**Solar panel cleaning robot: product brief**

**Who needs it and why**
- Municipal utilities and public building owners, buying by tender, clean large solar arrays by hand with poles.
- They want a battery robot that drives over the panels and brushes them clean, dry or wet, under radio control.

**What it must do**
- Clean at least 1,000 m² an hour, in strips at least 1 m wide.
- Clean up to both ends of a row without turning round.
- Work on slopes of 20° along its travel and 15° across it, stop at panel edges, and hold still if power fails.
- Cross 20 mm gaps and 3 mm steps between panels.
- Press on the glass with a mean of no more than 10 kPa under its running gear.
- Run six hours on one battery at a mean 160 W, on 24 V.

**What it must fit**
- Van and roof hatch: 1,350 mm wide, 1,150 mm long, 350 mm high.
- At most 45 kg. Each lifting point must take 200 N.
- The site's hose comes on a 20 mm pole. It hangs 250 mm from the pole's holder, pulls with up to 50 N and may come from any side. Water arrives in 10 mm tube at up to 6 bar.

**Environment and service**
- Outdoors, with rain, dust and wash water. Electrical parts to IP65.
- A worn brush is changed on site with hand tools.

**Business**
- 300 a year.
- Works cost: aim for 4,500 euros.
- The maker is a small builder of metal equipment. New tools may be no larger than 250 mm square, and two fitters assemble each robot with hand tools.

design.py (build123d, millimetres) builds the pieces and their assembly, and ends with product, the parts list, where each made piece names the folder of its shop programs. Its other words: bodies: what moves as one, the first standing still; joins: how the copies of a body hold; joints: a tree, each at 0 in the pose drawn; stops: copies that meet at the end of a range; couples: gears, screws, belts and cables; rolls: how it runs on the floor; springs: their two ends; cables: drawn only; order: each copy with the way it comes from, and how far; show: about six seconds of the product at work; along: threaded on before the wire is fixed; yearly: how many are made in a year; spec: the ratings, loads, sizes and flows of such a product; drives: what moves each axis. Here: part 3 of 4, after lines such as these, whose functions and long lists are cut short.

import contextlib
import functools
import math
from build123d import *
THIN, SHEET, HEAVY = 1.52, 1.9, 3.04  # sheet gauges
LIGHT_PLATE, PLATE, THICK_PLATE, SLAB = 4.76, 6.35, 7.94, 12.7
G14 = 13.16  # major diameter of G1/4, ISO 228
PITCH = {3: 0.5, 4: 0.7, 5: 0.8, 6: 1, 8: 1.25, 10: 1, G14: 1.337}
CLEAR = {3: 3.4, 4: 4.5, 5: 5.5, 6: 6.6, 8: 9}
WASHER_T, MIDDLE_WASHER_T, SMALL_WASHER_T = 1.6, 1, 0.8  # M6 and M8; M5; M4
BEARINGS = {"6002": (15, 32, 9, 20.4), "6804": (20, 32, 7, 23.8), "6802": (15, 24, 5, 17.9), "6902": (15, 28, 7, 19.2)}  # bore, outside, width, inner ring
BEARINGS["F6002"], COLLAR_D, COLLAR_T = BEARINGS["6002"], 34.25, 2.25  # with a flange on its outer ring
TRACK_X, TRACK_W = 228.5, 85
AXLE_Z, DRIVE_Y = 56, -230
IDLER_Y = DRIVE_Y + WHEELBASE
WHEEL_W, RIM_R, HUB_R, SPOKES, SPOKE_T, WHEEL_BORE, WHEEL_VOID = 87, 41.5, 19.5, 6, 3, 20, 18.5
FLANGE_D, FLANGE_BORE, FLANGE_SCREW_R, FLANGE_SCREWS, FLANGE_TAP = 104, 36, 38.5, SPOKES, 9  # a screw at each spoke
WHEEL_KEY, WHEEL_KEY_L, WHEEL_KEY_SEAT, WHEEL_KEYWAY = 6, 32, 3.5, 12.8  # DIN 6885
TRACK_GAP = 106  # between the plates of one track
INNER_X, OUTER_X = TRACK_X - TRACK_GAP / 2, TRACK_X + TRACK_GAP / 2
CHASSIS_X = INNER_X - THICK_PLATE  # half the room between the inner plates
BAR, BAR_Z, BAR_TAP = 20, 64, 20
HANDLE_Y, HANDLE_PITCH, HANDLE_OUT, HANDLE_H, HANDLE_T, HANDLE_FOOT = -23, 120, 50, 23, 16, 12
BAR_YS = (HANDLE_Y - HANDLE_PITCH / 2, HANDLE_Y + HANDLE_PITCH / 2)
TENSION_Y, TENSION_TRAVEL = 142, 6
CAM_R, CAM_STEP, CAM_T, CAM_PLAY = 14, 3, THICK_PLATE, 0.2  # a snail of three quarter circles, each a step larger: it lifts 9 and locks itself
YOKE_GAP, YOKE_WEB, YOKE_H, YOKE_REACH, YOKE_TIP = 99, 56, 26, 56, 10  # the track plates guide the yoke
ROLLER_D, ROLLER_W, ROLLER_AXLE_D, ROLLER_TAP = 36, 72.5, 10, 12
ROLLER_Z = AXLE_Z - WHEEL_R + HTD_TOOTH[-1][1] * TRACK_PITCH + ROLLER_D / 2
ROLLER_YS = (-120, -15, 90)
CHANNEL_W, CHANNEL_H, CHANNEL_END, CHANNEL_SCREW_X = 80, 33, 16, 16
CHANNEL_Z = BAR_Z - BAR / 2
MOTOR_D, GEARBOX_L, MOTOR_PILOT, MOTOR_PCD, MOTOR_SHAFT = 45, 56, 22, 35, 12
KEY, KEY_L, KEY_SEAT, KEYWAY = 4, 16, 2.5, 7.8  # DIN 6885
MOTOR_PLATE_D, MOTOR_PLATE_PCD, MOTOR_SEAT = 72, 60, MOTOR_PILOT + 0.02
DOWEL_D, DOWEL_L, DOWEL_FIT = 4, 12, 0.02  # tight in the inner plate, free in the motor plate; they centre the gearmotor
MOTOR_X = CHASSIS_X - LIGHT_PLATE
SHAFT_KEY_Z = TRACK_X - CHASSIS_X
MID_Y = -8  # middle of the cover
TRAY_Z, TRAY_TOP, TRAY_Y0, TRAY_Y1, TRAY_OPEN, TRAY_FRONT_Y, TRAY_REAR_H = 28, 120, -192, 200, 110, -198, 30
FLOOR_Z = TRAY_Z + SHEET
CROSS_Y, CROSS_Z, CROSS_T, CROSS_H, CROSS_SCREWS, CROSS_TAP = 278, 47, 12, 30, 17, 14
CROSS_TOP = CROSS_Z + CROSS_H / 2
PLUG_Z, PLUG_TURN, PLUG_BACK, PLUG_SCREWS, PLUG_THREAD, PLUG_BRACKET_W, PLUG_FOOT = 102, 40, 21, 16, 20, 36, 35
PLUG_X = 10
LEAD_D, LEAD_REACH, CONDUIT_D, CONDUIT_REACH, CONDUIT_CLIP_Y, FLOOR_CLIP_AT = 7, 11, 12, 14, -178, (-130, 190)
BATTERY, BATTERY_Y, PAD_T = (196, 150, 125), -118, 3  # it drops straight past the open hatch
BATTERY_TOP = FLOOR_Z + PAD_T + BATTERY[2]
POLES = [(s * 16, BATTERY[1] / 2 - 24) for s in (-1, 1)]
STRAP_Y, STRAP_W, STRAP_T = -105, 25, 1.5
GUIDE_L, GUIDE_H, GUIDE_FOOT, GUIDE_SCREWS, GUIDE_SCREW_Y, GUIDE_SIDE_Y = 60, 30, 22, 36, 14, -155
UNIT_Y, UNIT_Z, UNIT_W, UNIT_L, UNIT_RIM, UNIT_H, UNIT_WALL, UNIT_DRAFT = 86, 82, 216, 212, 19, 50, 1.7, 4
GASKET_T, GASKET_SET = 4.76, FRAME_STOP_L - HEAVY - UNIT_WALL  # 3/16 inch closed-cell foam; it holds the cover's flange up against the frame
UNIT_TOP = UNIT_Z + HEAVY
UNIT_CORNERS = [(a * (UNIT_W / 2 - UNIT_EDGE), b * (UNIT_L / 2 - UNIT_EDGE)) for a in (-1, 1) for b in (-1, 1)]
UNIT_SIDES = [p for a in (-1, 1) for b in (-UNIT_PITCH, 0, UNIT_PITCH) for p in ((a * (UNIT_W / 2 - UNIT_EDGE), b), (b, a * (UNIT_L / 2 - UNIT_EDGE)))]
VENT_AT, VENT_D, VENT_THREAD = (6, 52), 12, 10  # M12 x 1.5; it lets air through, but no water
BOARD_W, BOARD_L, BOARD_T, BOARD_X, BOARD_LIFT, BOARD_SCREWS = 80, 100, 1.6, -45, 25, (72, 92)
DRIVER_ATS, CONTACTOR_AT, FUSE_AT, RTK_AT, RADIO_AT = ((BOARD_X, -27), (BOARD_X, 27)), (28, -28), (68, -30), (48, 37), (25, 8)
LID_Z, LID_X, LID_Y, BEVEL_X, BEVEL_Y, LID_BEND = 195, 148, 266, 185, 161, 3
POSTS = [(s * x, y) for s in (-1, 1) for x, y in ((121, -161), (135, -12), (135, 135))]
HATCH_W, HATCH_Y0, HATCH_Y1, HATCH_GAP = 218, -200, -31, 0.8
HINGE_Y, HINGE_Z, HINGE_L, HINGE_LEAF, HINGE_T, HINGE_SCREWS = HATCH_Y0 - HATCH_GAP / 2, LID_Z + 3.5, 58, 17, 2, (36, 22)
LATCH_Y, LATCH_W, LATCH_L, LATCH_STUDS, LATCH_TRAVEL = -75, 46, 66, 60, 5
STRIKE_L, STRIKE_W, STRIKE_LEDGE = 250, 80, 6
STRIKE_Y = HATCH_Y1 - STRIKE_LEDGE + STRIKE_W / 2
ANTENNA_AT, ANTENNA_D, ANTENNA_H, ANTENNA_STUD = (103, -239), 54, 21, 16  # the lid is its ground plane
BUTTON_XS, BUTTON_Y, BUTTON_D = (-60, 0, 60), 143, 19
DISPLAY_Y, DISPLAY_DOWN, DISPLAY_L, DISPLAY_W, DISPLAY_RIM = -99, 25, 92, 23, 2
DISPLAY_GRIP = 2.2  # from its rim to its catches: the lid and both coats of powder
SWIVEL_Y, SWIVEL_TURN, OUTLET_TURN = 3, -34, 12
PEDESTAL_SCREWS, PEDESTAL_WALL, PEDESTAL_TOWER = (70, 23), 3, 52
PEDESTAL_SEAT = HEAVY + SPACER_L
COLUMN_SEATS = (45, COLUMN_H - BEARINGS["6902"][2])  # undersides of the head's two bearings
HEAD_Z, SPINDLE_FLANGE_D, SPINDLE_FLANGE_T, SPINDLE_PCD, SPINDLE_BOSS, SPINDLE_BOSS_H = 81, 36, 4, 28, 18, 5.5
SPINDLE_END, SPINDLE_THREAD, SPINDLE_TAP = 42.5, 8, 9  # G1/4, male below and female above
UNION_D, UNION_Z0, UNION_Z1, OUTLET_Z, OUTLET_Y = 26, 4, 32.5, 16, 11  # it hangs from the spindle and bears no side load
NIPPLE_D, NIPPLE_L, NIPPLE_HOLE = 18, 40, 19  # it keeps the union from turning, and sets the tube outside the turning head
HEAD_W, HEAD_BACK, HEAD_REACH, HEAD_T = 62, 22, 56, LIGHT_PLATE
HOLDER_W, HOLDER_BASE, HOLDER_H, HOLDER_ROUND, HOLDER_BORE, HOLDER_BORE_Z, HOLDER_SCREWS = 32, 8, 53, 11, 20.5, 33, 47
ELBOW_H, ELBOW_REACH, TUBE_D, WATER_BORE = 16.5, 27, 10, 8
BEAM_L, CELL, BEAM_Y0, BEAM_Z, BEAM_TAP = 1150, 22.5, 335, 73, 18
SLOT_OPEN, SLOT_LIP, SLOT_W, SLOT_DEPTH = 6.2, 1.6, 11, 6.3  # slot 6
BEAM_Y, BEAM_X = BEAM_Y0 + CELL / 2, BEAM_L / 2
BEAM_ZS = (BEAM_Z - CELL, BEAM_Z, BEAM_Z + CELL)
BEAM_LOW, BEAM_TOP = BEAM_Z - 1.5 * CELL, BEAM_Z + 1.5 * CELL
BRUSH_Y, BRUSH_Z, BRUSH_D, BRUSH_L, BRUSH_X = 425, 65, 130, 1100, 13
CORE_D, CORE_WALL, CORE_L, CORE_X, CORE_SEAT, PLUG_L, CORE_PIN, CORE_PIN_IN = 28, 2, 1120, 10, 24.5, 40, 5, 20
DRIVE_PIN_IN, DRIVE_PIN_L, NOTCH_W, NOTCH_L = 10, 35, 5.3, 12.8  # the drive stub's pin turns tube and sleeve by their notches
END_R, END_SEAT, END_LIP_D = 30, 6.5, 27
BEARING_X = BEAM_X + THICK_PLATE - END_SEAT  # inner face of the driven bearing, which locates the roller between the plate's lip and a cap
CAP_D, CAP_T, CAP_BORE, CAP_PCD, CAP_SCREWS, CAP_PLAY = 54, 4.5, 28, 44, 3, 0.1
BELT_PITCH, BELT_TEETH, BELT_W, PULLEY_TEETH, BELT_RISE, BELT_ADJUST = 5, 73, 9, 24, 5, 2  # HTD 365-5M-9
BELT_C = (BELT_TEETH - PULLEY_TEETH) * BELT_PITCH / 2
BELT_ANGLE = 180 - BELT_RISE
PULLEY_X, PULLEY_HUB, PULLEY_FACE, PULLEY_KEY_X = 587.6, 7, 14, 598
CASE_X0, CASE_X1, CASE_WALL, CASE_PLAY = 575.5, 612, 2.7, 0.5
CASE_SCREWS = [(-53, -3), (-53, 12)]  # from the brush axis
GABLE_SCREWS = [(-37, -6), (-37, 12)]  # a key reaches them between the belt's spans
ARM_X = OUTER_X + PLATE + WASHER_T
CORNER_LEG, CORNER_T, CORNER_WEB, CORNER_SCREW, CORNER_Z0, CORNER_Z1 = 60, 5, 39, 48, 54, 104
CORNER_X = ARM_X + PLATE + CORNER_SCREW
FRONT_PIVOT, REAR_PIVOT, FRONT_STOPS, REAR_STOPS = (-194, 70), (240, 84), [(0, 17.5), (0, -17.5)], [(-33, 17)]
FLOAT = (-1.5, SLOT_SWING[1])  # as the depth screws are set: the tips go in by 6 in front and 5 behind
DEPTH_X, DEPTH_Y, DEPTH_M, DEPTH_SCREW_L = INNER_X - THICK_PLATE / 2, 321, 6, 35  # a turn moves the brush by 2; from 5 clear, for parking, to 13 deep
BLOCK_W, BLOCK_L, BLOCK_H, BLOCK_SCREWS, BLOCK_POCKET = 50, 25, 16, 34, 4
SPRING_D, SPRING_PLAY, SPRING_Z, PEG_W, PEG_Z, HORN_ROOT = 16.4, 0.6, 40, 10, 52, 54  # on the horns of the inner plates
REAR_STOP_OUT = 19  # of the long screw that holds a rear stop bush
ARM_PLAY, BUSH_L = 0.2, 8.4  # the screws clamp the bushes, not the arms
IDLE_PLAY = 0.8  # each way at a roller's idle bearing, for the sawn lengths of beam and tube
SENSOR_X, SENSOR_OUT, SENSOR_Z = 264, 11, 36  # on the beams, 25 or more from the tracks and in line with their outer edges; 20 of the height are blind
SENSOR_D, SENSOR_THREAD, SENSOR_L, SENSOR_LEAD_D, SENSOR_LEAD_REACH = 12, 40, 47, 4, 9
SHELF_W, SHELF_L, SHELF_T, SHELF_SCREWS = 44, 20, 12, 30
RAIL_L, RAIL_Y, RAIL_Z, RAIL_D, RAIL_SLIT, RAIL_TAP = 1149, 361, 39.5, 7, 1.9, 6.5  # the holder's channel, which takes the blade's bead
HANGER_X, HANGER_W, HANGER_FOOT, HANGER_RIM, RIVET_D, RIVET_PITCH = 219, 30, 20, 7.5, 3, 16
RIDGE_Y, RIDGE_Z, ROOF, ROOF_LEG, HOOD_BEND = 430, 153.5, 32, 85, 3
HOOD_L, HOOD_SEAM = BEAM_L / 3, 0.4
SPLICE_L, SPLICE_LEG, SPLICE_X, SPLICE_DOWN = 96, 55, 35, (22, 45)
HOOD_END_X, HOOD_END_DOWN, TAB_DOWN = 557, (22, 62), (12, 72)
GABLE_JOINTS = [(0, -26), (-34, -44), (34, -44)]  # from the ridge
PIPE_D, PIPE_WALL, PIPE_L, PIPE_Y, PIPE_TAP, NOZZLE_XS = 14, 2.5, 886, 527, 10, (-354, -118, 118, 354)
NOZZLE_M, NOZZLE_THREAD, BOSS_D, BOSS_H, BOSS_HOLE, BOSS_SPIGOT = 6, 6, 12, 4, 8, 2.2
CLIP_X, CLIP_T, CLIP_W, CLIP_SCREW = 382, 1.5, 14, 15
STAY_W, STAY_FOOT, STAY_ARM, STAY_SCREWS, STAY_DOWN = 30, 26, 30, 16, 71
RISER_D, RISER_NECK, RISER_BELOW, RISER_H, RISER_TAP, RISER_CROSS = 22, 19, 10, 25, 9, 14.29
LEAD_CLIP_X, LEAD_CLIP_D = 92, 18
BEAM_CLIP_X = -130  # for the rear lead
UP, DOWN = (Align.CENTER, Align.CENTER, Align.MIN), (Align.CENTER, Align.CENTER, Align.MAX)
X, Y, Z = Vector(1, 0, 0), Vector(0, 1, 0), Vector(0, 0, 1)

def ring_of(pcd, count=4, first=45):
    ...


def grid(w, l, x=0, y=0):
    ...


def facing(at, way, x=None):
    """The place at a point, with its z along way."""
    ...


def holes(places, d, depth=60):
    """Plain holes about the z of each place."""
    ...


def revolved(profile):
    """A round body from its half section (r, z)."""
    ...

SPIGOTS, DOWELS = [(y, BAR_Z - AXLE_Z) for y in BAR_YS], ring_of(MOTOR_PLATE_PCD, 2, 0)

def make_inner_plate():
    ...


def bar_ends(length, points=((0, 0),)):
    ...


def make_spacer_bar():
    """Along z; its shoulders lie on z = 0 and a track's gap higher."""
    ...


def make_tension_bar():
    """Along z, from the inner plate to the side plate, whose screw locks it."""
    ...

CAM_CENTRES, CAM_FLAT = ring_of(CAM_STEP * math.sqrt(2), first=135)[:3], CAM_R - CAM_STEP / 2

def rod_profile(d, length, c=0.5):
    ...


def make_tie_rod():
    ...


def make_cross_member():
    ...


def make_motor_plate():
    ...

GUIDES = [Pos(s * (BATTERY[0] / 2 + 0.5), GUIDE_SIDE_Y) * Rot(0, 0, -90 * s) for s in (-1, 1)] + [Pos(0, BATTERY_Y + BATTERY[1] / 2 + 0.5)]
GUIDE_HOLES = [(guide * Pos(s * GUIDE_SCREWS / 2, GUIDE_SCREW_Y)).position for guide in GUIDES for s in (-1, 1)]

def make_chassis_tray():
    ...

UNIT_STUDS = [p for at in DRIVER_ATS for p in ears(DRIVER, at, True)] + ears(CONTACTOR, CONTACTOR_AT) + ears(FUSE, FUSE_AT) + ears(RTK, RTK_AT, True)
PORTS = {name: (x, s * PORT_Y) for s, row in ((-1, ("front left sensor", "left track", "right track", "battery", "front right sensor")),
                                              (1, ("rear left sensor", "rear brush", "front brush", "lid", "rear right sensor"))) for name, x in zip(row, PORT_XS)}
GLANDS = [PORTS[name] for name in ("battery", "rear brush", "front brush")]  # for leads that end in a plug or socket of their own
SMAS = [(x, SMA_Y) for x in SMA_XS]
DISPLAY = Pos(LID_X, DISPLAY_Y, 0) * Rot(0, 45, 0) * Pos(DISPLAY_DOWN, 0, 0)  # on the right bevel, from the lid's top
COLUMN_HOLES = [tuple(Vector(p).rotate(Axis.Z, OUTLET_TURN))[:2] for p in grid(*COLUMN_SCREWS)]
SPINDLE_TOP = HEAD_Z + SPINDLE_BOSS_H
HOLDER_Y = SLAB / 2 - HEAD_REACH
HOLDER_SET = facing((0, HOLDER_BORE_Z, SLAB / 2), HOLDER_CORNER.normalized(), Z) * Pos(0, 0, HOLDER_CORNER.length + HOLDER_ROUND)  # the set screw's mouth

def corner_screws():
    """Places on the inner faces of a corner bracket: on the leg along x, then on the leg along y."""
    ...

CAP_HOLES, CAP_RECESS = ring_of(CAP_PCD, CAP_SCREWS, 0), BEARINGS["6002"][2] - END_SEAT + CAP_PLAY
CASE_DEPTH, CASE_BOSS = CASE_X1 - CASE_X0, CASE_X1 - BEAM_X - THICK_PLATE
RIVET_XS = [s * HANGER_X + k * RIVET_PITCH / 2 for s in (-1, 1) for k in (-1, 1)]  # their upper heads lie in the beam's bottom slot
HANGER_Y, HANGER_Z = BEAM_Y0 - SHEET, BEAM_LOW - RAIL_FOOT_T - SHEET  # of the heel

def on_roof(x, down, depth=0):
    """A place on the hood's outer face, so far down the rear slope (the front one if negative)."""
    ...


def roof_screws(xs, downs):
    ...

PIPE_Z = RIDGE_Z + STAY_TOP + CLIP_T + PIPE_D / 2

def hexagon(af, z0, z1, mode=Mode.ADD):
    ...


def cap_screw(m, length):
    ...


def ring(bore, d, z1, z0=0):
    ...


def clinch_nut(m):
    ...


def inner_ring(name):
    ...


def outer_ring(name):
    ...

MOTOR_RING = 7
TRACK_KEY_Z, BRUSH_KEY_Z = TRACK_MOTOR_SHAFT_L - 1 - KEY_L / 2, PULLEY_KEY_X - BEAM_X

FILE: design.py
def hinge_leaf(s):
    """About the pin. s = -1: the lid's leaf with the outer knuckles and the pin; 1: the hatch's leaf."""
    drop, third = HINGE_Z - LID_Z, HINGE_L / 3
    with BuildPart() as leaf:
        with BuildSketch(Plane.XY.offset(-drop)):
            with Locations((0, s * (HINGE_LEAF + drop + 0.3) / 2)):
                RectangleRounded(HINGE_L, HINGE_LEAF - drop - 0.3, 1.5)
        extrude(amount=HINGE_T)
        for x in (0,) if s > 0 else (-third, third):
            with Locations((x, 0, 0)):
                Cylinder(drop - 0.1, third - 0.2, rotation=(0, 90, 0))
            with Locations((x, s * 3, -drop)):
                Box(third - 0.2, 5, HINGE_T, align=UP)
        Cylinder(1.5 + 0.05 * (s > 0), HINGE_L - 0.2, rotation=(0, 90, 0), mode=Mode.SUBTRACT if s > 0 else Mode.ADD)
        holes([(k * HINGE_SCREWS[0] / 2, s * HINGE_SCREWS[1] / 2) for k in (-1, 1)], CLEAR[4])
    return leaf.part


LATCH_FLOOR, LATCH_BOLT = -13, -SHEET - HEAVY - 0.6  # from the lid's top; the bolt leaves room for the powder coat

def make_latch_case():
    with BuildPart() as case:
        with BuildSketch(Plane.XY.offset(1.5)):
            RectangleRounded(LATCH_W, LATCH_L, 3)
        extrude(amount=LATCH_FLOOR - 3)
        with BuildSketch(Plane.XY.offset(-SHEET)):
            SlotCenterToCenter(LATCH_STUDS, 12)
        extrude(amount=-2.5)
        holes([(s * LATCH_STUDS / 2, 0) for s in (-1, 1)], CLEAR[4])
        with Locations((0, 0, LATCH_FLOOR)):
            Box(LATCH_W - 12, LATCH_L - 14, 20, align=UP, mode=Mode.SUBTRACT)
            with Locations((0, -LATCH_TRAVEL - 1, 0)):
                Box(LATCH_W - 12, 2, 2, align=UP)
            Box(20.3, LATCH_L, LATCH_BOLT - LATCH_FLOOR + 0.15, align=(Align.CENTER, Align.MIN, Align.MIN), mode=Mode.SUBTRACT)
    return case.part


def make_latch_slide():
    tip = HATCH_Y1 - STRIKE_LEDGE + LATCH_TRAVEL - 1 - LATCH_Y
    with BuildPart() as slide:
        with Locations((0, 0, LATCH_FLOOR + 0.05)):
            Box(LATCH_W - 12.3, LATCH_L / 2 - 7, 1.5 - LATCH_FLOOR, align=(Align.CENTER, Align.MIN, Align.MIN))
        with BuildSketch(Plane.YZ):
            Polygon((10, LATCH_FLOOR + 0.05), (tip - 7, LATCH_FLOOR + 0.05), (tip, LATCH_BOLT - 1), (tip, LATCH_BOLT), (10, LATCH_BOLT), align=None)
        extrude(amount=10, both=True)
    return slide.part


def make_antenna_base():
    r = ANTENNA_D / 2
    return revolved([(0, -12), (ANTENNA_STUD / 2, -12), (ANTENNA_STUD / 2, 0), (r, 0), (r, ANTENNA_H - 0.6), (r - 0.6, ANTENNA_H), (0, ANTENNA_H)])


def make_antenna_dome():
    with BuildPart() as dome:
        Sphere(ANTENNA_D / 2 - 0.8, arc_size1=0, align=UP)
        Sphere(ANTENNA_D / 2 - 2.8, arc_size1=0, align=UP, mode=Mode.SUBTRACT)
    return dome.part


def make_button():
    r = BUTTON_D / 2
    return revolved([(0, -22), (6, -22), (6, -14), (r, -14), (r, 0), (12.5, 0), (12.5, 0.6), (10.5, 2), (8, 2), (8, 1), (7, 1), (7, 1.8), (0, 1.8)])


def make_display():
    with BuildPart() as meter:
        Box(DISPLAY_W, DISPLAY_L, 1.2, align=UP)
        Box(DISPLAY_W - 2 * DISPLAY_RIM, DISPLAY_L - 2 * DISPLAY_RIM, 12, align=DOWN)
        end = DISPLAY_L / 2 - DISPLAY_RIM
        with BuildSketch(Plane.YZ):  # its two catches
            for s in (-1, 1):
                Polygon((s * end, -DISPLAY_GRIP), (s * (end + 0.7), -DISPLAY_GRIP), (s * end, -8), align=None)
        extrude(amount=4, both=True)
    return meter.part


UNION_STEM, UNION_STEM_Z, UNION_KEY = 12, 24, 6


def make_union_body():
    stem, floor = UNION_STEM / 2 + 0.03, OUTLET_Z - WATER_BORE
    with BuildPart() as body:
        add(revolved([(0, UNION_Z0), (UNION_D / 2, UNION_Z0), (UNION_D / 2, UNION_Z1), (stem, UNION_Z1), (stem, UNION_STEM_Z), (WATER_BORE / 2, UNION_STEM_Z), (WATER_BORE / 2, floor), (0, floor)]))
        with Locations(facing((0, OUTLET_Y, OUTLET_Z), Y)):
            Cylinder(11, 10, align=UP, mode=Mode.SUBTRACT)
            Cylinder(G14 / 2, 8, align=DOWN, mode=Mode.SUBTRACT)
            Cylinder(WATER_BORE / 2, OUTLET_Y, align=DOWN, mode=Mode.SUBTRACT)
    return body.part


def make_union_rotor():
    """A hexagon key, put down the spindle's bore, tightens it."""
    floor = SPINDLE_END - SPINDLE_THREAD - 0.5
    with BuildPart() as rotor:
        add(revolved([(0, UNION_STEM_Z), (UNION_STEM / 2, UNION_STEM_Z), (UNION_STEM / 2, UNION_Z1 + 0.3), (9, UNION_Z1 + 0.3), (9, SPINDLE_END), (G14 / 2, SPINDLE_END), (G14 / 2, floor), (0, floor)]))
        hexagon(UNION_KEY, UNION_STEM_Z, floor, Mode.SUBTRACT)
    return rotor.part


def make_outlet_nipple():
    with BuildPart() as nipple:
        add(revolved([(0, -7), (G14 / 2, -7), (G14 / 2, 0), (NIPPLE_D / 2, 0), (NIPPLE_D / 2, NIPPLE_L), (0, NIPPLE_L)]))
        hexagon(19, NIPPLE_L - 5.5, NIPPLE_L)
        holes([(0, 0)], WATER_BORE)
        holes([(0, 0, NIPPLE_L)], G14, 18)
    return nipple.part


ELBOW_D, ELBOW_HEX, ELBOW_HEX_H, ELBOW_COLLAR, ELBOW_RING, ELBOW_INSERT, ELBOW_BORE = 18, 16, 5.5, 3, 1.5, 21, 7
ELBOW_SEAT_D, ELBOW_SEAT = 13.5, 4  # of the guide ring in the body


def along_tube(x):
    return Location((x, 0, ELBOW_H), (0, 90, 0))


def make_elbow_stud():
    with BuildPart() as stud:
        hexagon(ELBOW_HEX, 0, ELBOW_HEX_H)
        Cylinder(G14 / 2, 7, align=DOWN)
        chamfer(stud.faces().sort_by(Axis.Z)[0].edges(), 0.6 * PITCH[G14])
        Cylinder(ELBOW_BORE / 2 + 1, ELBOW_HEX_H + 4, align=UP)
        holes([(0, 0)], ELBOW_BORE)
    return stud.part


def make_elbow_body():
    """The tube's mouth faces +x."""
    with BuildPart() as body:
        with Locations((0, 0, ELBOW_HEX_H + 0.1)):
            Cylinder(ELBOW_D / 2, ELBOW_H - ELBOW_HEX_H - 0.1, align=UP)
        with Locations(along_tube(0)):
            Cylinder(ELBOW_D / 2, ELBOW_REACH - ELBOW_COLLAR - ELBOW_RING, align=UP)
            Sphere(ELBOW_D / 2)
        chamfer(body.faces().sort_by(Axis.X)[-1].edges(), 0.6)
        with Locations((0, 0, ELBOW_HEX_H)):
            Cylinder(ELBOW_BORE / 2 + 1.05, 4.1, align=UP, mode=Mode.SUBTRACT)
            Cylinder(ELBOW_BORE / 2, ELBOW_H - ELBOW_HEX_H, align=UP, mode=Mode.SUBTRACT)
        for x, r in ((0, ELBOW_BORE / 2), (ELBOW_REACH - ELBOW_INSERT, TUBE_D / 2 + 0.1), (ELBOW_REACH - ELBOW_COLLAR - 6, TUBE_D / 2 + 1),
                     (ELBOW_REACH - ELBOW_COLLAR - ELBOW_RING - ELBOW_SEAT, ELBOW_SEAT_D / 2)):
            with Locations(along_tube(x)):
                Cylinder(r, ELBOW_REACH, align=UP, mode=Mode.SUBTRACT)
    return body.part


def make_elbow_ring():
    """The bright guide ring at the tube's mouth."""
    with BuildPart() as guide:
        with Locations(along_tube(ELBOW_REACH - ELBOW_COLLAR)):
            add([ring(TUBE_D + 2, ELBOW_D - 1, 0, -ELBOW_RING), ring(TUBE_D + 2, ELBOW_SEAT_D, 0, -ELBOW_RING - ELBOW_SEAT)])
    return guide.part


def make_elbow_collar():
    mouth = ELBOW_REACH - ELBOW_COLLAR
    with BuildPart() as collar:
        for x, r in ((mouth - 4.5, TUBE_D / 2 + 0.95), (mouth + 1.1, TUBE_D / 2 + 2)):
            with Locations(along_tube(x)):
                Cylinder(r, ELBOW_REACH - x, align=UP)
        chamfer(collar.faces().sort_by(Axis.X)[-1].edges(), 0.3)
        holes([along_tube(mouth)], TUBE_D + 0.2)
    return collar.part


def make_nozzle():
    with BuildPart() as nozzle:
        add(revolved([(0, -NOZZLE_THREAD), (NOZZLE_M / 2, -NOZZLE_THREAD), (NOZZLE_M / 2, 0), (4, 0), (4, 7), (2.5, 9), (0, 9)]))
        hexagon(10, 0, 4)
        add(revolved([(0, -NOZZLE_THREAD), (1.5, -NOZZLE_THREAD), (1.5, 6), (0.6, 7), (0.6, 10), (0, 10)]), mode=Mode.SUBTRACT)
        with Locations((0, 0, 9)):
            Box(10, 1.4, 2, mode=Mode.SUBTRACT)
    return nozzle.part


def p_clip(d, reach):
    """The loop lies about x, the tab toward -y."""
    with BuildPart() as clip:
        with BuildSketch(Plane.YZ):
            Circle(d / 2 + CLIP_T)
            with Locations((0, -d / 2)):
                Rectangle(reach + 7, CLIP_T, align=(Align.MAX, Align.MAX))
            Circle(d / 2, mode=Mode.SUBTRACT)
        extrude(amount=CLIP_W / 2, both=True)
        holes([(0, -reach)], CLEAR[5])
    return clip.part


# ======== Every copy's place, in the order of assembly
# A screw without a lock nut is set with medium threadlocker (a grade for plastics beside ABS and ASA), unless it holds a setting; a water thread is set with sealant.
PLACES, BODIES, JOINS, STEPS = {}, {"chassis": []}, [], [[]]


def vector(v):
    return [round(c, 4) + 0.0 for c in Vector(v)]


def axis_of(place):
    return Plane(place).z_dir


def copy_of(piece, place, body):
    PLACES.setdefault(piece, []).append(place)
    BODIES.setdefault(body, []).append(name := f"{piece}-{len(PLACES[piece])}")
    return name


def step(names, way, travel, **how):
    STEPS[-1].append({"put": names, **(how or {"from": vector(way), "travel": travel})})


def put(piece, places, body="chassis", way=None, travel=25, join=None, **how):
    """Copies of one piece; each comes from its own +z unless a way is given. Gives the first one's name."""
    ways, names = {}, []
    for place in places if isinstance(places, list) else [places]:
        names.append(copy_of(piece, place, body))
        ways.setdefault(tuple(vector(way or axis_of(place))), []).append(names[-1])
    for direction, together in ways.items():
        step(together, direction, travel, **how)
    JOINS.extend([name, *join] for name in names if join)
    return names[0]


def put_unit(parts, way, travel=25):
    """The parts of one bought unit: (piece, place, body) each."""
    step(names := [copy_of(*part) for part in parts], way, travel)
    return names


def put_on_washers(screw, m, places, body="chassis", travel=25):
    put(f"Washer M{m}", places, body, travel=10)
    return put(screw, [place * Pos(0, 0, MIDDLE_WASHER_T if m == 5 else WASHER_T) for place in places], body, travel=travel)


def put_bearing(name, place, inner, outer, way, seat=None, travel=20):
    rings = put_unit([(f"Bearing {name} inner ring", place, inner), (f"Bearing {name} outer ring", place, outer)], way, travel)
    if seat:
        JOINS.append([rings[1], seat, "press"])
    return rings[0]


@contextlib.contextmanager
def built_aside(name, way, travel, **how):
    STEPS.append([])
    yield
    steps = STEPS.pop()
    STEPS[-1].append({"group": name, "steps": steps})
    step(["@" + name], way, travel, **how)


def up(place, points, z=0):
    return [place * Pos(p[0], p[1], z) for p in points]


def down(place, points, z=0):
    return [p * Rot(180, 0, 0) for p in up(place, points, z)]


def key_on(shaft, r, z, depth):
    return shaft * facing((r - depth, 0, z), X, Z)


def gearmotor_parts(kind, face, fixed, turning, shaft=None):
    rings = [(f"{kind} motor ring", face * Pos(0, 0, -z), fixed) for z in (MOTOR_RING, GEARBOX_L)]  # the rims of the gearbox's aluminium flanges
    return [(f"{kind} motor", face, fixed), (f"{kind} motor shaft", shaft or face, turning), *rings]


SIDES, ENDS = {-1: "left", 1: "right"}, {"front": Rot(0, 0, 180), "rear": Location()}
NAMED = {}  # copies that joints, couples and drives name


def beside(s, x, y, z, out=1):
    return facing((s * x, y, z), s * out * X)


def upright(s, x, t, y=0, z=AXLE_Z):
    """A plate that stands between x and x + t on side s."""
    return facing((x if s > 0 else -x - t, y, z), X)


def put_flange(drum, body, outer):
    face = drum * (Pos(0, 0, WHEEL_W) if outer else Rot(180, 0, 0))
    put("Wheel flange", face, body)
    put("Button screw M4x8", up(face, ring_of(2 * FLANGE_SCREW_R, FLANGE_SCREWS, 0), THIN), body)


def build_frame():
    tray = put("Chassis tray", Pos(0, 0, TRAY_Z))
    put("Clinch nut M6", down(Location(), POSTS, TRAY_TOP - SHEET), travel=10, join=(tray, "press"))
    put("Clinch nut M5", behind([clip_screw(CONDUIT_CLIP, CONDUIT_D, CONDUIT_REACH)], CLIP_T + SHEET), travel=10, join=(tray, "press"))
    for s, side in SIDES.items():
        NAMED[side, "inner plate"] = put("Inner plate", upright(s, CHASSIS_X, THICK_PLATE), way=s * X)
        put("Dowel pin 4x12", up(beside(s, MOTOR_X, DRIVE_Y, AXLE_Z), DOWELS, 0.4), travel=15, join=(NAMED[side, "inner plate"], "press"))
        put("Spacer bar", [beside(s, INNER_X, y, BAR_Z) for y in BAR_YS])
        put_on_washers("Cap screw M8x25", 8, [beside(s, CHASSIS_X - SHEET, y, BAR_Z, -1) for y in BAR_YS], travel=30)
        put("Tie rod", beside(s, INNER_X, HANDLE_Y, BAR_Z))
        put("Cap screw M6x20", beside(s, CHASSIS_X - SHEET, HANDLE_Y, BAR_Z, -1), travel=90)
    put("Cross member", [end * Pos(0, CROSS_Y, CROSS_Z) for end in ENDS.values()], travel=60)
    put("Cap screw M5x20", [beside(s, INNER_X, y, z) for s in SIDES for y, z in grid(2 * CROSS_Y, CROSS_SCREWS, 0, CROSS_Z)])


def tensioner(s):
    """The middle of the cam, and the yoke's place, with the track tight: the yoke lines up with the centre of the cam's second arc."""
    span, centre, yoke = Vector(IDLER_Y - TENSION_Y, BAR_Z - AXLE_Z), Vector(CAM_CENTRES[1]), HEAVY + YOKE_REACH
    lead = math.acos((span.length**2 + centre.length**2 - (CAM_R + CAM_STEP + yoke) ** 2) / (2 * span.length * centre.length))
    cam = facing((s * TRACK_X, TENSION_Y, BAR_Z), -X) * Rot(0, 0, math.degrees(math.atan2(span.Y, span.X) + lead - math.atan2(centre.Y, centre.X)))
    axle = Vector(s * TRACK_X, IDLER_Y, AXLE_Z)
    way = (axle - (cam * Pos(centre)).position).normalized()
    return cam, facing(axle - way * yoke, way)


def build_track(s):
    side, out = SIDES[s], s * X
    drive, idler = f"{side} drive", f"{side} idler"
    shaft, face, drum = [beside(s, x, DRIVE_Y, AXLE_Z) for x in (CHASSIS_X, MOTOR_X, TRACK_X - WHEEL_W / 2)]
    with built_aside(f"{side} gearmotor", None, 0, path=[vector(-18.5 * out), vector(110 * Z)]):
        put("Motor plate", face)
        NAMED[side, "motor"] = put_unit(gearmotor_parts("Track", face * Rot(0, 0, 90 - 90 * s), "chassis", drive, face), -out, 30)[:2]
        put("Countersunk screw M4x12", up(face, ring_of(MOTOR_PCD, first=0), LIGHT_PLATE))
        put("Key 4x16", key_on(face, MOTOR_SHAFT / 2, TRACK_KEY_Z, KEY_SEAT), drive, travel=10)
    for place in down(face, ring_of(MOTOR_PLATE_PCD)):  # from the inside: a gearmotor comes out with the track on
        put("Hexagon screw M5x12", place, path=[vector(-15 * out), vector(25 * (place.position - face.position).normalized())])
    # Both bearings are pressed onto the shaft on the bench, by their inner rings; the set then slides into its seat and onto the gearmotor
    with built_aside(f"{side} drive wheel", out, 30):
        journal = put("Drive shaft", shaft, drive)
        JOINS.append([put_bearing("6804", shaft, drive, "chassis", -out), journal, "press"])
        put("Key 6x32", key_on(shaft, WHEEL_BORE / 2, SHAFT_KEY_Z, WHEEL_KEY_SEAT), drive, travel=10)
        NAMED[side, "wheel"] = put("Drive wheel", drum, drive, travel=110)
        put_flange(drum, drive, outer=False)
        put("Circlip 20", drum * Pos(0, 0, WHEEL_W), drive)
        JOINS.append([put_bearing("6802", beside(s, OUTER_X, DRIVE_Y, AXLE_Z), drive, "chassis", out), journal, "press"])
    cam, yoke = tensioner(s)
    with built_aside(f"{side} rollers", -Z, 50):
        channel, hangers = put("Roller channel", Pos(s * TRACK_X, 0, CHANNEL_Z) * Rot(0, 180, 0)), [(s * TRACK_X + k * CHANNEL_SCREW_X, y) for k in (-1, 1) for y in BAR_YS]
        put("Clinch nut M6", down(Location(), hangers, CHANNEL_Z - HEAVY), travel=35, join=(channel, "press"))
        for k, y in enumerate(ROLLER_YS, 1):
            with built_aside(f"{side} support roller {k}", -Z, 40):
                put("Roller axle", beside(s, TRACK_X - CHANNEL_W / 2 + HEAVY, y, ROLLER_Z))
                NAMED[side, f"roller {k}"] = put("Support roller", beside(s, TRACK_X - ROLLER_W / 2, y, ROLLER_Z), f"{side} roller {k}", travel=80)
        put("Button screw M5x12", [beside(s, TRACK_X + way * CHANNEL_W / 2, y, ROLLER_Z, way) for way in (-1, 1) for y in ROLLER_YS], travel=15)
    put("Cap screw M6x30", up(Location(), hangers, BAR_Z + BAR / 2), travel=35)
    # The slack track is laid round the loose idler; both slide on from the side, and only then does the drive wheel get its outer flange
    with built_aside(f"{side} idler and track", out, 120):
        hub, width = beside(s, TRACK_X - WHEEL_W / 2, IDLER_Y, AXLE_Z), BEARINGS["6002"][2]
        NAMED[side, "idler"] = put("Idler wheel", hub, idler)
        for z, way in ((0, -out), (WHEEL_W - width, out)):
            put_bearing("6002", hub * Pos(0, 0, z), "chassis", idler, way, NAMED[side, "idler"])
        put("Idler axle", beside(s, INNER_X, IDLER_Y, AXLE_Z), travel=110)
        put("Circlip 15", [hub * Rot(180, 0, 0), hub * Pos(0, 0, WHEEL_W)], travel=15)
        for outer in (False, True):
            put_flange(hub, idler, outer)
        put("Tension yoke", yoke, way=-axis_of(yoke), travel=80)
        NAMED[side, "track"] = put("Track", facing((s * TRACK_X, DRIVE_Y, AXLE_Z), X), in_place="wound")
    put_flange(drum, drive, outer=True)
    # A 13 mm spanner goes down between track and side plate and turns the bar; the bar's screw and the idler axle's two then hold the setting
    with built_aside(f"{side} tensioner", out, 120):
        put("Tension bar", cam * Rot(0, 0, 30) * Rot(90 + 90 * s, 0, 0) * Pos(0, 0, -TRACK_GAP / 2))
        put("Tension cam", cam * Pos(0, 0, -CAM_T / 2), way=out, travel=TRACK_GAP)
        put("Set screw M4x6", cam * facing((CAM_FLAT, 0, 0), X), travel=10)
    put(f"Side plate {side}", upright(s, OUTER_X, PLATE), way=out, travel=30)
    put("Cap screw M6x20", beside(s, OUTER_X + PLATE, HANDLE_Y, BAR_Z))
    clamps = [beside(s, OUTER_X + PLATE, TENSION_Y, BAR_Z), beside(s, OUTER_X + PLATE, IDLER_Y, AXLE_Z), beside(s, CHASSIS_X, IDLER_Y, AXLE_Z, -1)]
    put_on_washers("Cap screw M8x25", 8, clamps, travel=30)
    NAMED[side, "handle"] = put("Handle", handle := beside(s, OUTER_X + PLATE, HANDLE_Y, BAR_Z))
    for piece, z in (("Spacer M8x12", 0), ("Washer M8", HANDLE_FOOT), ("Cap screw M8x35", HANDLE_FOOT + WASHER_T)):
        put(piece, up(handle, [(k * HANDLE_PITCH / 2, 0) for k in (-1, 1)], z), travel=85)


PLUG_BRACKET = Pos(PLUG_X, CROSS_Y, CROSS_TOP) * Rot(0, 0, -PLUG_TURN) * Pos(0, -PLUG_BACK, 0)
SOCKET = PLUG_BRACKET * facing((0, HEAVY, PLUG_Z - CROSS_TOP), Y)
UNIT = Pos(0, UNIT_Y, UNIT_TOP)
CONNECTORS = {name: (kind, UNIT * facing((*PORTS[name], -HEAVY), -Z, way)) for name, kind, way in (  # way: where the plug's lead points
    *[(f"{end} {side} sensor", "Sensor", s * X) for end in ENDS for s, side in SIDES.items()], ("lid", "Lid", Y), ("left track", "Motor", Y), ("right track", "Motor", Y))}
BATTERY_PLUGS = up(Pos(0, BATTERY_Y), POLES, BATTERY_TOP)
CONDUIT_CLIP = facing((CHASSIS_X - SHEET - CLIP_T - CONDUIT_D / 2, CONDUIT_CLIP_Y, PLUG_Z), -X, -Y)
FLOOR_CLIP = facing((*FLOOR_CLIP_AT, FLOOR_Z + CLIP_T + LEAD_D / 2), Z, -Y)
BEAM_CLIP = facing((BEAM_CLIP_X, BEAM_Y0 - CLIP_T - LEAD_D / 2, BEAM_ZS[-1] + LEAD_REACH), -Y, X)
SENSOR_CLIPS = {s: facing((s * TRACK_X, BEAM_Y0 - CLIP_T - SENSOR_LEAD_D / 2, BEAM_ZS[-1] + SENSOR_LEAD_REACH), -Y, X) for s in SIDES}


def clip_screw(clip, d, reach):
    return clip * Pos(0, -reach, -d / 2)


def build_electrics():
    put("Conduit clip", CONDUIT_CLIP)
    put("Cap screw M5x6", clip_screw(CONDUIT_CLIP, CONDUIT_D, CONDUIT_REACH), travel=15)
    put("Cable clip", FLOOR_CLIP, way=Y, travel=30)
    put("Cap screw M5x10", behind([tab := clip_screw(FLOOR_CLIP, LEAD_D, LEAD_REACH)], CLIP_T + SHEET), travel=15)
    put("Lock nut M5", tab, path=[vector(10 * Z), vector(30 * Y)])
    for end in ENDS.values():
        put("Plug bracket", end * PLUG_BRACKET)
        put("Cap screw M4x10", [end * Pos(PLUG_X + k * PLUG_SCREWS / 2, CROSS_Y, CROSS_TOP + HEAVY) for k in (-1, 1)], travel=15)
        put("Module socket", end * SOCKET, travel=30)
        put("Socket nut M20", down(end * SOCKET, [(0, 0)], -HEAVY))
        put("Module plug", end * SOCKET)
    with built_aside("electronics", Z, 100):
        plate = put("Electronics plate", Pos(0, UNIT_Y, UNIT_Z))
        put("Clinch standoff M4x8", up(UNIT, UNIT_SIDES, -HEAVY), way=-Z, travel=15, join=(plate, "press"))
        put("Clinch stud M4x10", down(UNIT, UNIT_CORNERS), way=Z, travel=15, join=(plate, "press"))
        put("Clinch stud M3x10", up(UNIT, UNIT_STUDS + grid(*BOARD_SCREWS, BOARD_X), -HEAVY), way=-Z, travel=15, join=(plate, "press"))
        put("Electronics leg", up(Pos(0, UNIT_Y), UNIT_CORNERS, FLOOR_Z), way=-Z, travel=15)
        put("Cable gland M16", down(UNIT, GLANDS, -HEAVY))
        put("Gland nut M16", up(UNIT, GLANDS))
        for name, (kind, place) in CONNECTORS.items():
            put(f"{kind} socket", place)
            put("Socket nut M20" if kind == "Motor" else "Gland nut M16", up(UNIT, [PORTS[name]]))
        put("Coax socket", down(UNIT, SMAS, -HEAVY))
        put("Coax nut", up(UNIT, SMAS))
        put("Vent M12", down(UNIT, [VENT_AT], -HEAVY))
        put("Vent nut M12", up(UNIT, [VENT_AT]))
        for piece, ats in (("Motor driver", DRIVER_ATS), ("Contactor", [CONTACTOR_AT]), ("Fuse holder", [FUSE_AT]), ("RTK and 4G unit", [RTK_AT])):
            put(piece, up(UNIT, ats))
        put("Lock nut M3", up(UNIT, UNIT_STUDS, 2))
        put("Radio receiver", up(UNIT, [RADIO_AT]), join=(plate, "glue"))
        put("Standoff M3x25", up(UNIT, grid(*BOARD_SCREWS, BOARD_X)))
        put("Controller board", UNIT * Pos(BOARD_X, 0, BOARD_LIFT))
        put("Cap screw M3x6", up(UNIT, grid(*BOARD_SCREWS, BOARD_X), BOARD_LIFT + BOARD_T))
        put("Electronics gasket", UNIT, travel=50)
        put("Electronics cover", UNIT * Pos(0, 0, GASKET_SET), travel=60)
        put("Electronics frame", UNIT * Pos(0, 0, GASKET_SET + UNIT_WALL), travel=60)
        put("Cap screw M4x10", up(UNIT, UNIT_SIDES, GASKET_SET + UNIT_WALL + HEAVY))
    put("Cap screw M4x10", down(Pos(0, UNIT_Y), UNIT_CORNERS, TRAY_Z), travel=15)
    for kind, place in CONNECTORS.values():
        put(f"{kind} plug", place, path=[vector((-10.5 if kind == "Motor" else -21) * Z), vector(-13 * Plane(place).x_dir), vector(-60 * Z)])
    put("Coax plug", down(UNIT, SMAS, -HEAVY), travel=60)
    for k, place in enumerate(GUIDES, 1):
        with built_aside(f"battery guide {k}", None, 0, path=[vector(5 * Z), vector(-30 * Plane(place).y_dir), vector(110 * Z)]):
            guide = put("Battery guide", foot := Pos(0, 0, FLOOR_Z) * place)
            put("Clinch nut M4", up(foot, [(s * GUIDE_SCREWS / 2, GUIDE_SCREW_Y) for s in SIDES], SHEET), travel=10, join=(guide, "press"))
    put("Button screw M4x8", down(Location(), [tuple(p) for p in GUIDE_HOLES], TRAY_Z), travel=15)
    put("Battery pad", Pos(0, BATTERY_Y, FLOOR_Z), travel=100, join=("Chassis tray-1", "glue"))
    put("Battery", Pos(0, BATTERY_Y, FLOOR_Z + PAD_T), travel=100)
    put("Battery strap", Pos(0, STRAP_Y, TRAY_Z), in_place="tied", join=("Battery-1", "tie"))  # closed by hook and loop
    put("Battery plug", BATTERY_PLUGS, join=("Battery-1", "press"))  # they latch in their sockets and are pulled by hand


def put_elbow(seat, body, kind="Elbow"):
    stud, elbow, guide, collar = put_unit([(f"{kind} {part}", seat, body) for part in ("stud", "body", "ring", "collar")], axis_of(seat))
    JOINS.extend([[elbow, stud, "snap"], [guide, elbow, "press"]])
    return collar, guide


LID, HINGE, SWIVEL = Pos(0, 0, LID_Z), Pos(0, HINGE_Y, HINGE_Z), Pos(0, SWIVEL_Y, LID_Z)
UNION_BODY = SWIVEL * Rot(0, 0, OUTLET_TURN)
OUTLET = UNION_BODY * facing((0, OUTLET_Y + NIPPLE_L, OUTLET_Z), Y, Z)
HEAD = SWIVEL * Rot(0, 0, SWIVEL_TURN)
INLET = HEAD * Pos(0, 0, SPINDLE_TOP) * Rot(0, 0, -90)


def build_cover():
    put("Lower housing", Pos(0, MID_Y, TRAY_TOP), travel=50)
    put("Lid post", up(Location(), POSTS, TRAY_TOP + THIN))
    with built_aside("lid", Z, 60):
        lid = put("Lid", LID)
        strike = put("Hatch strike", LID * Pos(0, STRIKE_Y, -SHEET - HEAVY), way=-Z, join=(lid, "weld"))
        put("Clinch nut M4", down(LID, grid(*PEDESTAL_SCREWS, 0, SWIVEL_Y), -SHEET - HEAVY), travel=10, join=(strike, "press"))
        put("Clinch nut M4", down(LID, grid(*HINGE_SCREWS, 0, HINGE_Y)[::2], -SHEET), travel=10, join=(lid, "press"))
        with built_aside("hatch", Z, 30):
            hatch = put("Hatch", Pos(0, HINGE_Y, LID_Z), "hatch")
            put("Clinch nut M4", down(LID, grid(*HINGE_SCREWS, 0, HINGE_Y)[1::2], -SHEET), "hatch", travel=10, join=(hatch, "press"))
            put("Clinch stud M4x10", down(LID, studs := [(s * LATCH_STUDS / 2, LATCH_Y) for s in (-1, 1)]), "hatch", Z, 15, (hatch, "press"))
        put_unit([("Latch case", LID * Pos(0, LATCH_Y), "hatch"), ("Latch slide", LID * Pos(0, LATCH_Y), "latch")], -Z)
        put("Lock nut M4", down(LID, studs, -SHEET - 2.5), "hatch", travel=15)
        put_unit([("Hinge lid leaf", HINGE, "chassis"), ("Hinge hatch leaf", HINGE, "hatch")], Z)
        for k, body in enumerate(("chassis", "hatch")):
            put("Button screw M4x8", up(LID, grid(*HINGE_SCREWS, 0, HINGE_Y)[k::2], HINGE_T), body, travel=15)
        put_unit([("Antenna base", LID * Pos(ANTENNA_AT), "chassis"), ("Antenna dome", LID * Pos(*ANTENNA_AT, ANTENNA_H), "chassis")], Z)
        put("Gland nut M16", down(LID, [ANTENNA_AT], -SHEET))
        put("Push button", up(LID, buttons := [(x, BUTTON_Y) for x in BUTTON_XS]), travel=30)
        put("Button nut M19", down(LID, buttons, -SHEET))
        put("Battery display", LID * DISPLAY, join=(lid, "snap"))
        with built_aside("water swivel", Z, 20):
            column = put("Swivel column", UNION_BODY)
            lower, upper = [SWIVEL * Pos(0, 0, z) for z in COLUMN_SEATS]
            put_bearing("6902", lower, "swivel", "chassis", -Z, column, 55)
            put("Swivel spacer", lower * Pos(0, 0, BEARINGS["6902"][2]), "swivel")
            put_bearing("6902", upper, "swivel", "chassis", Z, column)
            put("Pedestal", SWIVEL, travel=80)
            put("Swivel spindle", HEAD, "swivel", travel=50)
            put("Circlip 15", down(HEAD, [(0, 0)], COLUMN_SEATS[0]), "swivel", travel=50)
            put_unit([("Rotary union body", UNION_BODY, "chassis"), ("Rotary union rotor", HEAD, "swivel")], -Z, 50)
            put("Pedestal plate", SWIVEL, way=-Z)
            put("Countersunk screw M4x12", down(SWIVEL, COLUMN_HOLES), travel=15)
            put("Outlet nipple", OUTLET * Pos(0, 0, -NIPPLE_L))
        for piece, z in (("Spacer M4x5", HEAVY), ("Washer M4", PEDESTAL_SEAT), ("Cap screw M4x16", PEDESTAL_SEAT + SMALL_WASHER_T)):
            put(piece, up(SWIVEL, grid(*PEDESTAL_SCREWS), z), travel=40)
        put_elbow(OUTLET, "chassis", "Outlet elbow")
        with built_aside("swivel head", Z, 20):
            put("Swivel plate", HEAD * Pos(0, 0, HEAD_Z), "swivel")
            put("Hose holder", holder := HEAD * facing((0, HOLDER_Y + SLAB / 2, HEAD_Z - HOLDER_BASE), -Y), "swivel", -Z, 60)
            put("Cap screw M5x20", up(HEAD, bolts := [(s * HOLDER_SCREWS / 2, HOLDER_Y) for s in (-1, 1)], HEAD_Z + HEAD_T), "swivel")
            put("Lock nut M5", down(HEAD, bolts, HEAD_Z - HOLDER_BASE), "swivel", travel=15)
            put("Set screw M5x10", holder * HOLDER_SET * Pos(0, 0, -0.5), "swivel", travel=15)
        put("Countersunk screw M3x8", up(HEAD, ring_of(SPINDLE_PCD), HEAD_Z + HEAD_T), "swivel", travel=10)
        JOINS.append([*put_elbow(INLET, "swivel"), "snap"])  # the release collar is captive without a hose in it
    put_on_washers("Cap screw M6x16", 6, up(LID, POSTS))


RIDGE, PIPE = Pos(0, RIDGE_Y, RIDGE_Z), Pos(0, PIPE_Y, PIPE_Z)
SPRAY_ELBOW_TURN = 30  # to the left, so that the tube lies in a bow and has slack for the float
SPRAY_INLET = PIPE * Pos(0, 0, RISER_H) * Rot(0, 0, -90 - SPRAY_ELBOW_TURN)
LEAD_CLIP = Pos(LEAD_CLIP_X, -BEAM_Y, BEAM_TOP + CLIP_T + LEAD_CLIP_D / 2) * Rot(0, 0, 90)
LEAD_CLIP_SCREW = LEAD_CLIP_D + 2


def behind(places, depth):
    return [place * Pos(0, 0, -depth) * Rot(180, 0, 0) for place in places]

def build_hood(body):
    def with_nuts(piece, place, way, m, nuts):
        with built_aside(f"{piece} {len(PLACES.get(piece, [])) + 1} with its nuts", way, 30):
            put(f"Clinch nut M{m}", nuts, body, travel=8, join=(put(piece, place, body), "press"))

    with built_aside("hood", Z, 120):
        put("Hood middle", RIDGE, body)
        clips, mounts = [], []
        for s, side in SIDES.items():
            seam = [RIDGE * p for p in roof_screws([s * HOOD_L / 2 + k * SPLICE_X for k in (-1, 1)], SPLICE_DOWN)]
            tabs = [RIDGE * p for p in roof_screws([s * HOOD_END_X], HOOD_END_DOWN)]
            stay = [RIDGE * on_roof(s * CLIP_X + k * STAY_SCREWS / 2, STAY_DOWN, -HEAVY) for k in (-1, 1)]
            web = [beside(s, BEAM_X, RIDGE_Y + y, RIDGE_Z + z) for y, z in GABLE_JOINTS]
            mounts += [beside(s, BEAM_X + THICK_PLATE, BRUSH_Y + y, BRUSH_Z + z) for y, z in GABLE_SCREWS]
            clips.append(PIPE * Pos(s * CLIP_X, -CLIP_SCREW, -PIPE_D / 2))
            with_nuts("Hood splice", RIDGE * Pos(s * HOOD_L / 2, 0), -Z, 5, behind(seam, THIN + HEAVY))
            with built_aside(f"{side} hood end", Z, 30):
                with_nuts(f"Hood {side}", RIDGE * Pos(s * HOOD_L, 0), Z, 4, behind(stay, HEAVY + THIN))
                with_nuts("Pipe stay", RIDGE * Pos(s * CLIP_X, 0), Z, 5, behind(clips[-1:], CLIP_T + HEAVY))
                put("Button screw M4x8", stay, body, travel=15)
                with_nuts("Hood bracket", facing((s * (BEAM_X - HEAVY), RIDGE_Y, RIDGE_Z), -s * X, -s * Y), -Z, 5, behind(tabs, THIN + HEAVY) + behind(web, 2 * HEAVY))
                put_on_washers("Cap screw M5x8", 5, tabs, body, 10)
                with_nuts("Hood gable", upright(s, BEAM_X - HEAVY, HEAVY, RIDGE_Y, RIDGE_Z), s * X, 5, behind(mounts[-2:], THICK_PLATE + HEAVY))
                put_on_washers("Cap screw M5x10", 5, web, body, 15)
            put_on_washers("Cap screw M5x8", 5, seam, body, 10)
        with built_aside("spray bar", Z, 40):
            pipe = put("Spray pipe", PIPE, body)
            put("Pipe riser", PIPE, body, X, PIPE_L / 2 + 20, (pipe, "weld"))
            put("Nozzle boss", up(PIPE, nozzles := [(x, 0) for x in NOZZLE_XS], -PIPE_D / 2 - BOSS_H), body, -Z, 15, (pipe, "weld"))
            for s in SIDES:
                put("Pipe clip", PIPE * Pos(s * CLIP_X, 0), body, s * X, 80, (pipe, "clamp"))
            put("Pipe plug", [PIPE * p for p in bar_ends(PIPE_L)], body, travel=15)
            put("Fan nozzle", down(PIPE, nozzles, -PIPE_D / 2 - BOSS_H), body, travel=15)
            put_elbow(SPRAY_INLET, body)
        put("Cap screw M5x8", clips, body, travel=15)
    put("Cap screw M5x16", mounts, body, travel=20)


def belt_frame(x, on_motor=False):
    """The place on the brush's axis or the motor's, at x on the drive side, with z outward."""
    return facing((-x, BRUSH_Y, BRUSH_Z), X) * Rot(0, 0, BELT_ANGLE) * (Pos(BELT_C, 0) if on_motor else Rot(0, 0, 180 / PULLEY_TEETH)) * Rot(180, 0, 0)


def put_sensor(turn, s, body):
    outward, ahead = s * Plane(turn).x_dir, Plane(turn).y_dir
    slots = [turn * facing((s * SENSOR_X + k * SHELF_SCREWS / 2, BEAM_Y0, BEAM_ZS[0]), -Y) for k in (-1, 1)]
    shelf, tab = turn * Pos(s * SENSOR_X, BEAM_Y0, BEAM_ZS[0]), turn * clip_screw(SENSOR_CLIPS[s], SENSOR_LEAD_D, SENSOR_LEAD_REACH)
    put("Hammer nut M5", [*[slot * Pos(0, 0, -SLOT_LIP) for slot in slots], tab * Pos(0, 0, -CLIP_T - SLOT_LIP)], body, outward, 360)
    with built_aside(f"{body} sensor {len(PLACES.get('Edge sensor', [])) + 1}", -ahead, 25):
        put("Sensor bracket", shelf, body)
        put("Edge sensor", shelf * Pos(0, -SENSOR_OUT, SENSOR_Z - BEAM_ZS[0]), body, travel=50)
        put("Sensor nut M12", [*up(shelf, [(0, -SENSOR_OUT)], SHELF_T / 2), *down(shelf, [(0, -SENSOR_OUT)], -SHELF_T / 2)], body, travel=30)
    put("Button screw M5x25", [slot * Pos(0, 0, SHELF_L) for slot in slots], body, travel=30)
    put("Sensor clip", turn * SENSOR_CLIPS[s], body)
    put("Cap screw M5x6", tab, body)


THUMB_SEATS = {s: facing((s * HANGER_X, HANGER_Y, BEAM_ZS[0]), -Y) for s in SIDES}


def build_squeegee(body):
    """It goes on from below, round the beam, with the end plates and the brush in place."""
    rail = Pos(0, RAIL_Y, RAIL_Z)
    with built_aside("squeegee", -Z, 50):
        put("Squeegee holder", rail, "squeegee")
        put("Squeegee hanger", [Pos(s * HANGER_X, HANGER_Y, HANGER_Z) for s in SIDES], "squeegee", -Z)
        put("Rivet 3x3.9", down(Location(), [(x, BEAM_Y) for x in RIVET_XS], HANGER_Z), "squeegee", travel=10)
        put("Squeegee", rail, "squeegee", X, RAIL_L)
        put("Set screw M5x5", [rail * end for end in bar_ends(RAIL_L)], "squeegee", travel=10)
    put_on_washers("Thumb screw M5x8", 5, list(THUMB_SEATS.values()), body)


def build_module(end):
    turn, body, brush, rotor = ENDS[end], f"{end} module", f"{end} brush", f"{end} brush motor"
    idle, ahead = Plane(turn).x_dir, Plane(turn).y_dir
    pivot, stops = (FRONT_PIVOT, FRONT_STOPS) if end == "front" else (REAR_PIVOT, REAR_STOPS)
    horns = [(s * DEPTH_X, DEPTH_Y) for s in SIDES]
    put(f"{end.title()} spring", up(turn, horns, SPRING_Z))
    with built_aside(f"whole {body}", None, 0, path=[vector((BLOCK_POCKET + 1) * Z), vector(200 * ahead)]):
        beam = put("Beam", turn * Pos(0, BEAM_Y, BEAM_Z), body)
        if end == "front":
            put("Hammer nut M5", Pos(LEAD_CLIP_X + LEAD_CLIP_SCREW, -BEAM_Y, BEAM_TOP - SLOT_LIP), body, X, BEAM_X)
            put("Lead clip", LEAD_CLIP, body)
            put("Cap screw M5x6", Pos(LEAD_CLIP_X + LEAD_CLIP_SCREW, -BEAM_Y, BEAM_TOP + CLIP_T), body)
        else:
            for s, seat in THUMB_SEATS.items():
                put("Hammer nut M5", seat * Pos(0, 0, -SHEET - SLOT_LIP), body, s * X, 370)
            put("Hammer nut M5", facing((BEAM_CLIP_X, BEAM_Y0 + SLOT_LIP, BEAM_ZS[-1]), -Y), body, -X, BEAM_X)
            put("Cable clip", BEAM_CLIP, body)
            put("Cap screw M5x6", clip_screw(BEAM_CLIP, LEAD_D, LEAD_REACH), body)
        for s in SIDES:
            slots = [turn * facing((s * DEPTH_X + k * BLOCK_SCREWS / 2, BEAM_Y0, BEAM_Z), -Y) for k in (-1, 1)]
            put("Hammer nut M5", [slot * Pos(0, 0, -SLOT_LIP) for slot in slots], body, s * idle, 440)
            put("Depth block", turn * Pos(s * DEPTH_X, BEAM_Y0, BEAM_Z), body, -ahead)
            put("Button screw M5x30", [slot * Pos(0, 0, BLOCK_L) for slot in slots], body, travel=35)
            put_sensor(turn, s, body)
            corner = turn * Pos(s * (ARM_X + PLATE), BEAM_Y0, CORNER_Z0) * Rot(0, 0, -90 if s > 0 else 180)
            on_beam, on_arm = [[corner * p for p in leg] for leg in corner_screws()[::-s]]
            put("Hammer nut M5", [turn * facing((s * CORNER_X, BEAM_Y0 + SLOT_LIP, z), -Y) for z in BEAM_ZS[1:]], body, s * idle, 260)
            put("Corner bracket", corner, body, -ahead)
            put("Cap screw M5x10", on_beam, body, travel=15)
            side = round(s * idle.X)
            NAMED[end, side] = put(f"{end.title()} arm", upright(side, ARM_X, PLATE, *pivot), body, -ahead)
            put("Cap screw M5x20", on_arm, body, travel=22)
            put("Lock nut M5", behind(on_arm, CORNER_T + PLATE), body, travel=15)
            put("Pivot bush", beside(side, OUTER_X + PLATE, *pivot), way=-side * X, travel=15)
        # A worn brush: the idle plate is unscrewed, the roller drawn off the drive stub, and the sleeve slid off its tube; the drive stays shut
        core = turn * belt_frame(-CORE_X)
        for s, piece, bearing, x in ((-1, "Drive plate", "6002", BEARING_X), (1, "Idle plate", "F6002", BEAM_X)):
            seat = turn * beside(s, x, BRUSH_Y, BRUSH_Z)
            with built_aside(f"{end} {piece.lower()} with its stub", s * idle, PLUG_L + 5):
                plate = put(piece, turn * upright(s, BEAM_X, THICK_PLATE, BRUSH_Y, BRUSH_Z), body)
                put_bearing(bearing, seat, brush, body, -idle, plate)
                if s < 0:
                    put("Bearing cap", cap := seat * Pos(0, 0, END_SEAT), body)
                    put("Button screw M4x10", up(cap, CAP_HOLES, CAP_T), body, travel=15)
                    stub = put("Drive stub", core * Pos(0, 0, CORE_L / 2), brush, idle, 45)
                    put("Spring pin 5x35", core * facing((0, 0, CORE_L / 2 - DRIVE_PIN_IN), Y), brush, travel=35, join=(stub, "press"))
                else:
                    put("Idle stub", core * Rot(180, 0, 0) * Pos(0, 0, CORE_L / 2), brush, -idle)
                    tube = put("Brush tube", core, brush, -idle, PLUG_L + 5)
                    put("Spring pin 5x28", core * facing((0, 0, CORE_PIN_IN - CORE_L / 2), Y), brush, travel=35, join=(tube, "press"))
                    put_unit([("Brush sleeve", core, brush), ("Bristles", core * Pos(0, 0, CORE_X - BRUSH_X), brush)], -idle, CORE_L + 10)
                put("Circlip 15", seat * Pos(0, 0, BEARINGS["6002"][2] + IDLE_PLAY * (s > 0)), brush)
            put("Cap screw M6x20", [turn * beside(s, BEAM_X + THICK_PLATE, BEAM_Y, z) for z in BEAM_ZS], body)
        if end == "rear":
            build_hood(body)
            build_squeegee(body)
        face = turn * belt_frame(BEAM_X, True)
        NAMED[end, "motor"] = put_unit(gearmotor_parts("Brush", face, body, rotor), idle, 40)[:2]
        put("Washer M4", up(face, ring_of(MOTOR_PCD), THICK_PLATE), body, travel=10)
        put("Hexagon screw M4x16", up(face, ring_of(MOTOR_PCD), THICK_PLATE + SMALL_WASHER_T), body)  # a spanner reaches them behind the pulley
        pulleys = []
        for on_motor, turning in ((True, rotor), (False, brush)):
            put("Key 4x16", key_on(turn * belt_frame(PULLEY_KEY_X, on_motor), MOTOR_SHAFT / 2, 0, KEY_SEAT), turning, travel=10)
            pulleys.append(put("Brush pulley", hub := turn * belt_frame(PULLEY_X, on_motor), turning))
            put("Set screw M4x6", hub * facing((0, MOTOR_SHAFT / 2 + 6, PULLEY_HUB / 2), Y), turning, travel=10)
        belt = put("Brush belt", turn * facing((-PULLEY_X - PULLEY_HUB - PULLEY_FACE / 2, BRUSH_Y, BRUSH_Z), X) * Rot(0, 0, BELT_ANGLE), body, in_place="wound")  # slid on with its pulleys
        NAMED[end, "belt"] = (pulleys, belt)
        with built_aside(f"{end} drive cover", -idle, 45):
            cover = put("Drive cover", case := turn * facing((-CASE_X1, BRUSH_Y, BRUSH_Z), X), body)
            put("Insert M4", up(case, CASE_SCREWS, CASE_BOSS), body, travel=15, join=(cover, "press"))  # set in hot
        put("Button screw M4x14", up(case, CASE_SCREWS, CASE_BOSS + THICK_PLATE), body, travel=16)
    pins = [beside(s, OUTER_X + PLATE + BUSH_L, *pivot) for s in SIDES]
    put("Large washer M6", pins, travel=10)
    put("Cap screw M6x16", [pin * Pos(0, 0, WASHER_T) for pin in pins])
    rims = [beside(s, OUTER_X + PLATE + BUSH_L + WASHER_T, pivot[0] + a, pivot[1] + b) for a, b in stops for s in SIDES]
    for rim in rims[::-1]:
        NAMED[end, "stop"] = put("Stop bush", rim * Rot(180, 0, 0), way=axis_of(rim), travel=15)
    if end == "front":
        put("Cap screw M5x16", rims)
    else:
        put("Nut M5", rims, travel=10)
        put("Cap screw M5x35", [rim * Pos(0, 0, REAR_STOP_OUT) for rim in rims], travel=40)
    gap = (DEPTH_Y + DEPTH_M / 2 - abs(pivot[0])) * math.tan(math.radians(-FLOAT[0]))
    for side, (x, y) in zip(SIDES.values(), horns):
        with built_aside(f"{end} {side} depth screw", Z, DEPTH_SCREW_L):
            NAMED[end, "depth"] = put("Depth screw M6x35", turn * Pos(x, y, PEG_Z + gap + DEPTH_SCREW_L), body)
            put("Thin nut M6", turn * Pos(x, y, BEAM_Z + BLOCK_H / 2), body, -Z, DEPTH_SCREW_L)


build_frame()
for hand in SIDES:
    build_track(hand)
build_electrics()
build_cover()
for module in ENDS:
    build_module(module)


def copies(name, piece):
    return [place * piece for place in PLACES[name]]


if __name__ == "__main__":
    assembly = Compound(children=[
        *copies("Chassis tray", make_chassis_tray()),  # Chassis tray
        *copies("Clinch nut M6", clinch_nut(6)),  # Clinch nut M6
        *copies("Clinch nut M5", clinch_nut(5)),  # Clinch nut M5
        *copies("Inner plate", make_inner_plate()),  # Inner plate
        *copies("Dowel pin 4x12", revolved(rod_profile(DOWEL_D, DOWEL_L, 0.4))),  # Dowel pin 4x12
        *copies("Spacer bar", make_spacer_bar()),  # Spacer bar
        *copies("Tension bar", make_tension_bar()),  # Tension bar
        *copies("Cap screw M8x25", cap_screw(8, 25)),  # Cap screw M8x25
        *copies("Tie rod", make_tie_rod()),  # Tie rod
        *copies("Cap screw M6x20", cap_screw(6, 20)),  # Cap screw M6x20
        *copies("Cross member", make_cross_member()),  # Cross member
        *copies("Cap screw M5x20", cap_screw(5, 20)),  # Cap screw M5x20
        *copies("Bearing 6804 inner ring", inner_ring("6804")),  # Bearing 6804 inner ring
        *copies("Bearing 6804 outer ring", outer_ring("6804")),  # Bearing 6804 outer ring
        *copies("Motor plate", make_motor_plate()),  # Motor plate
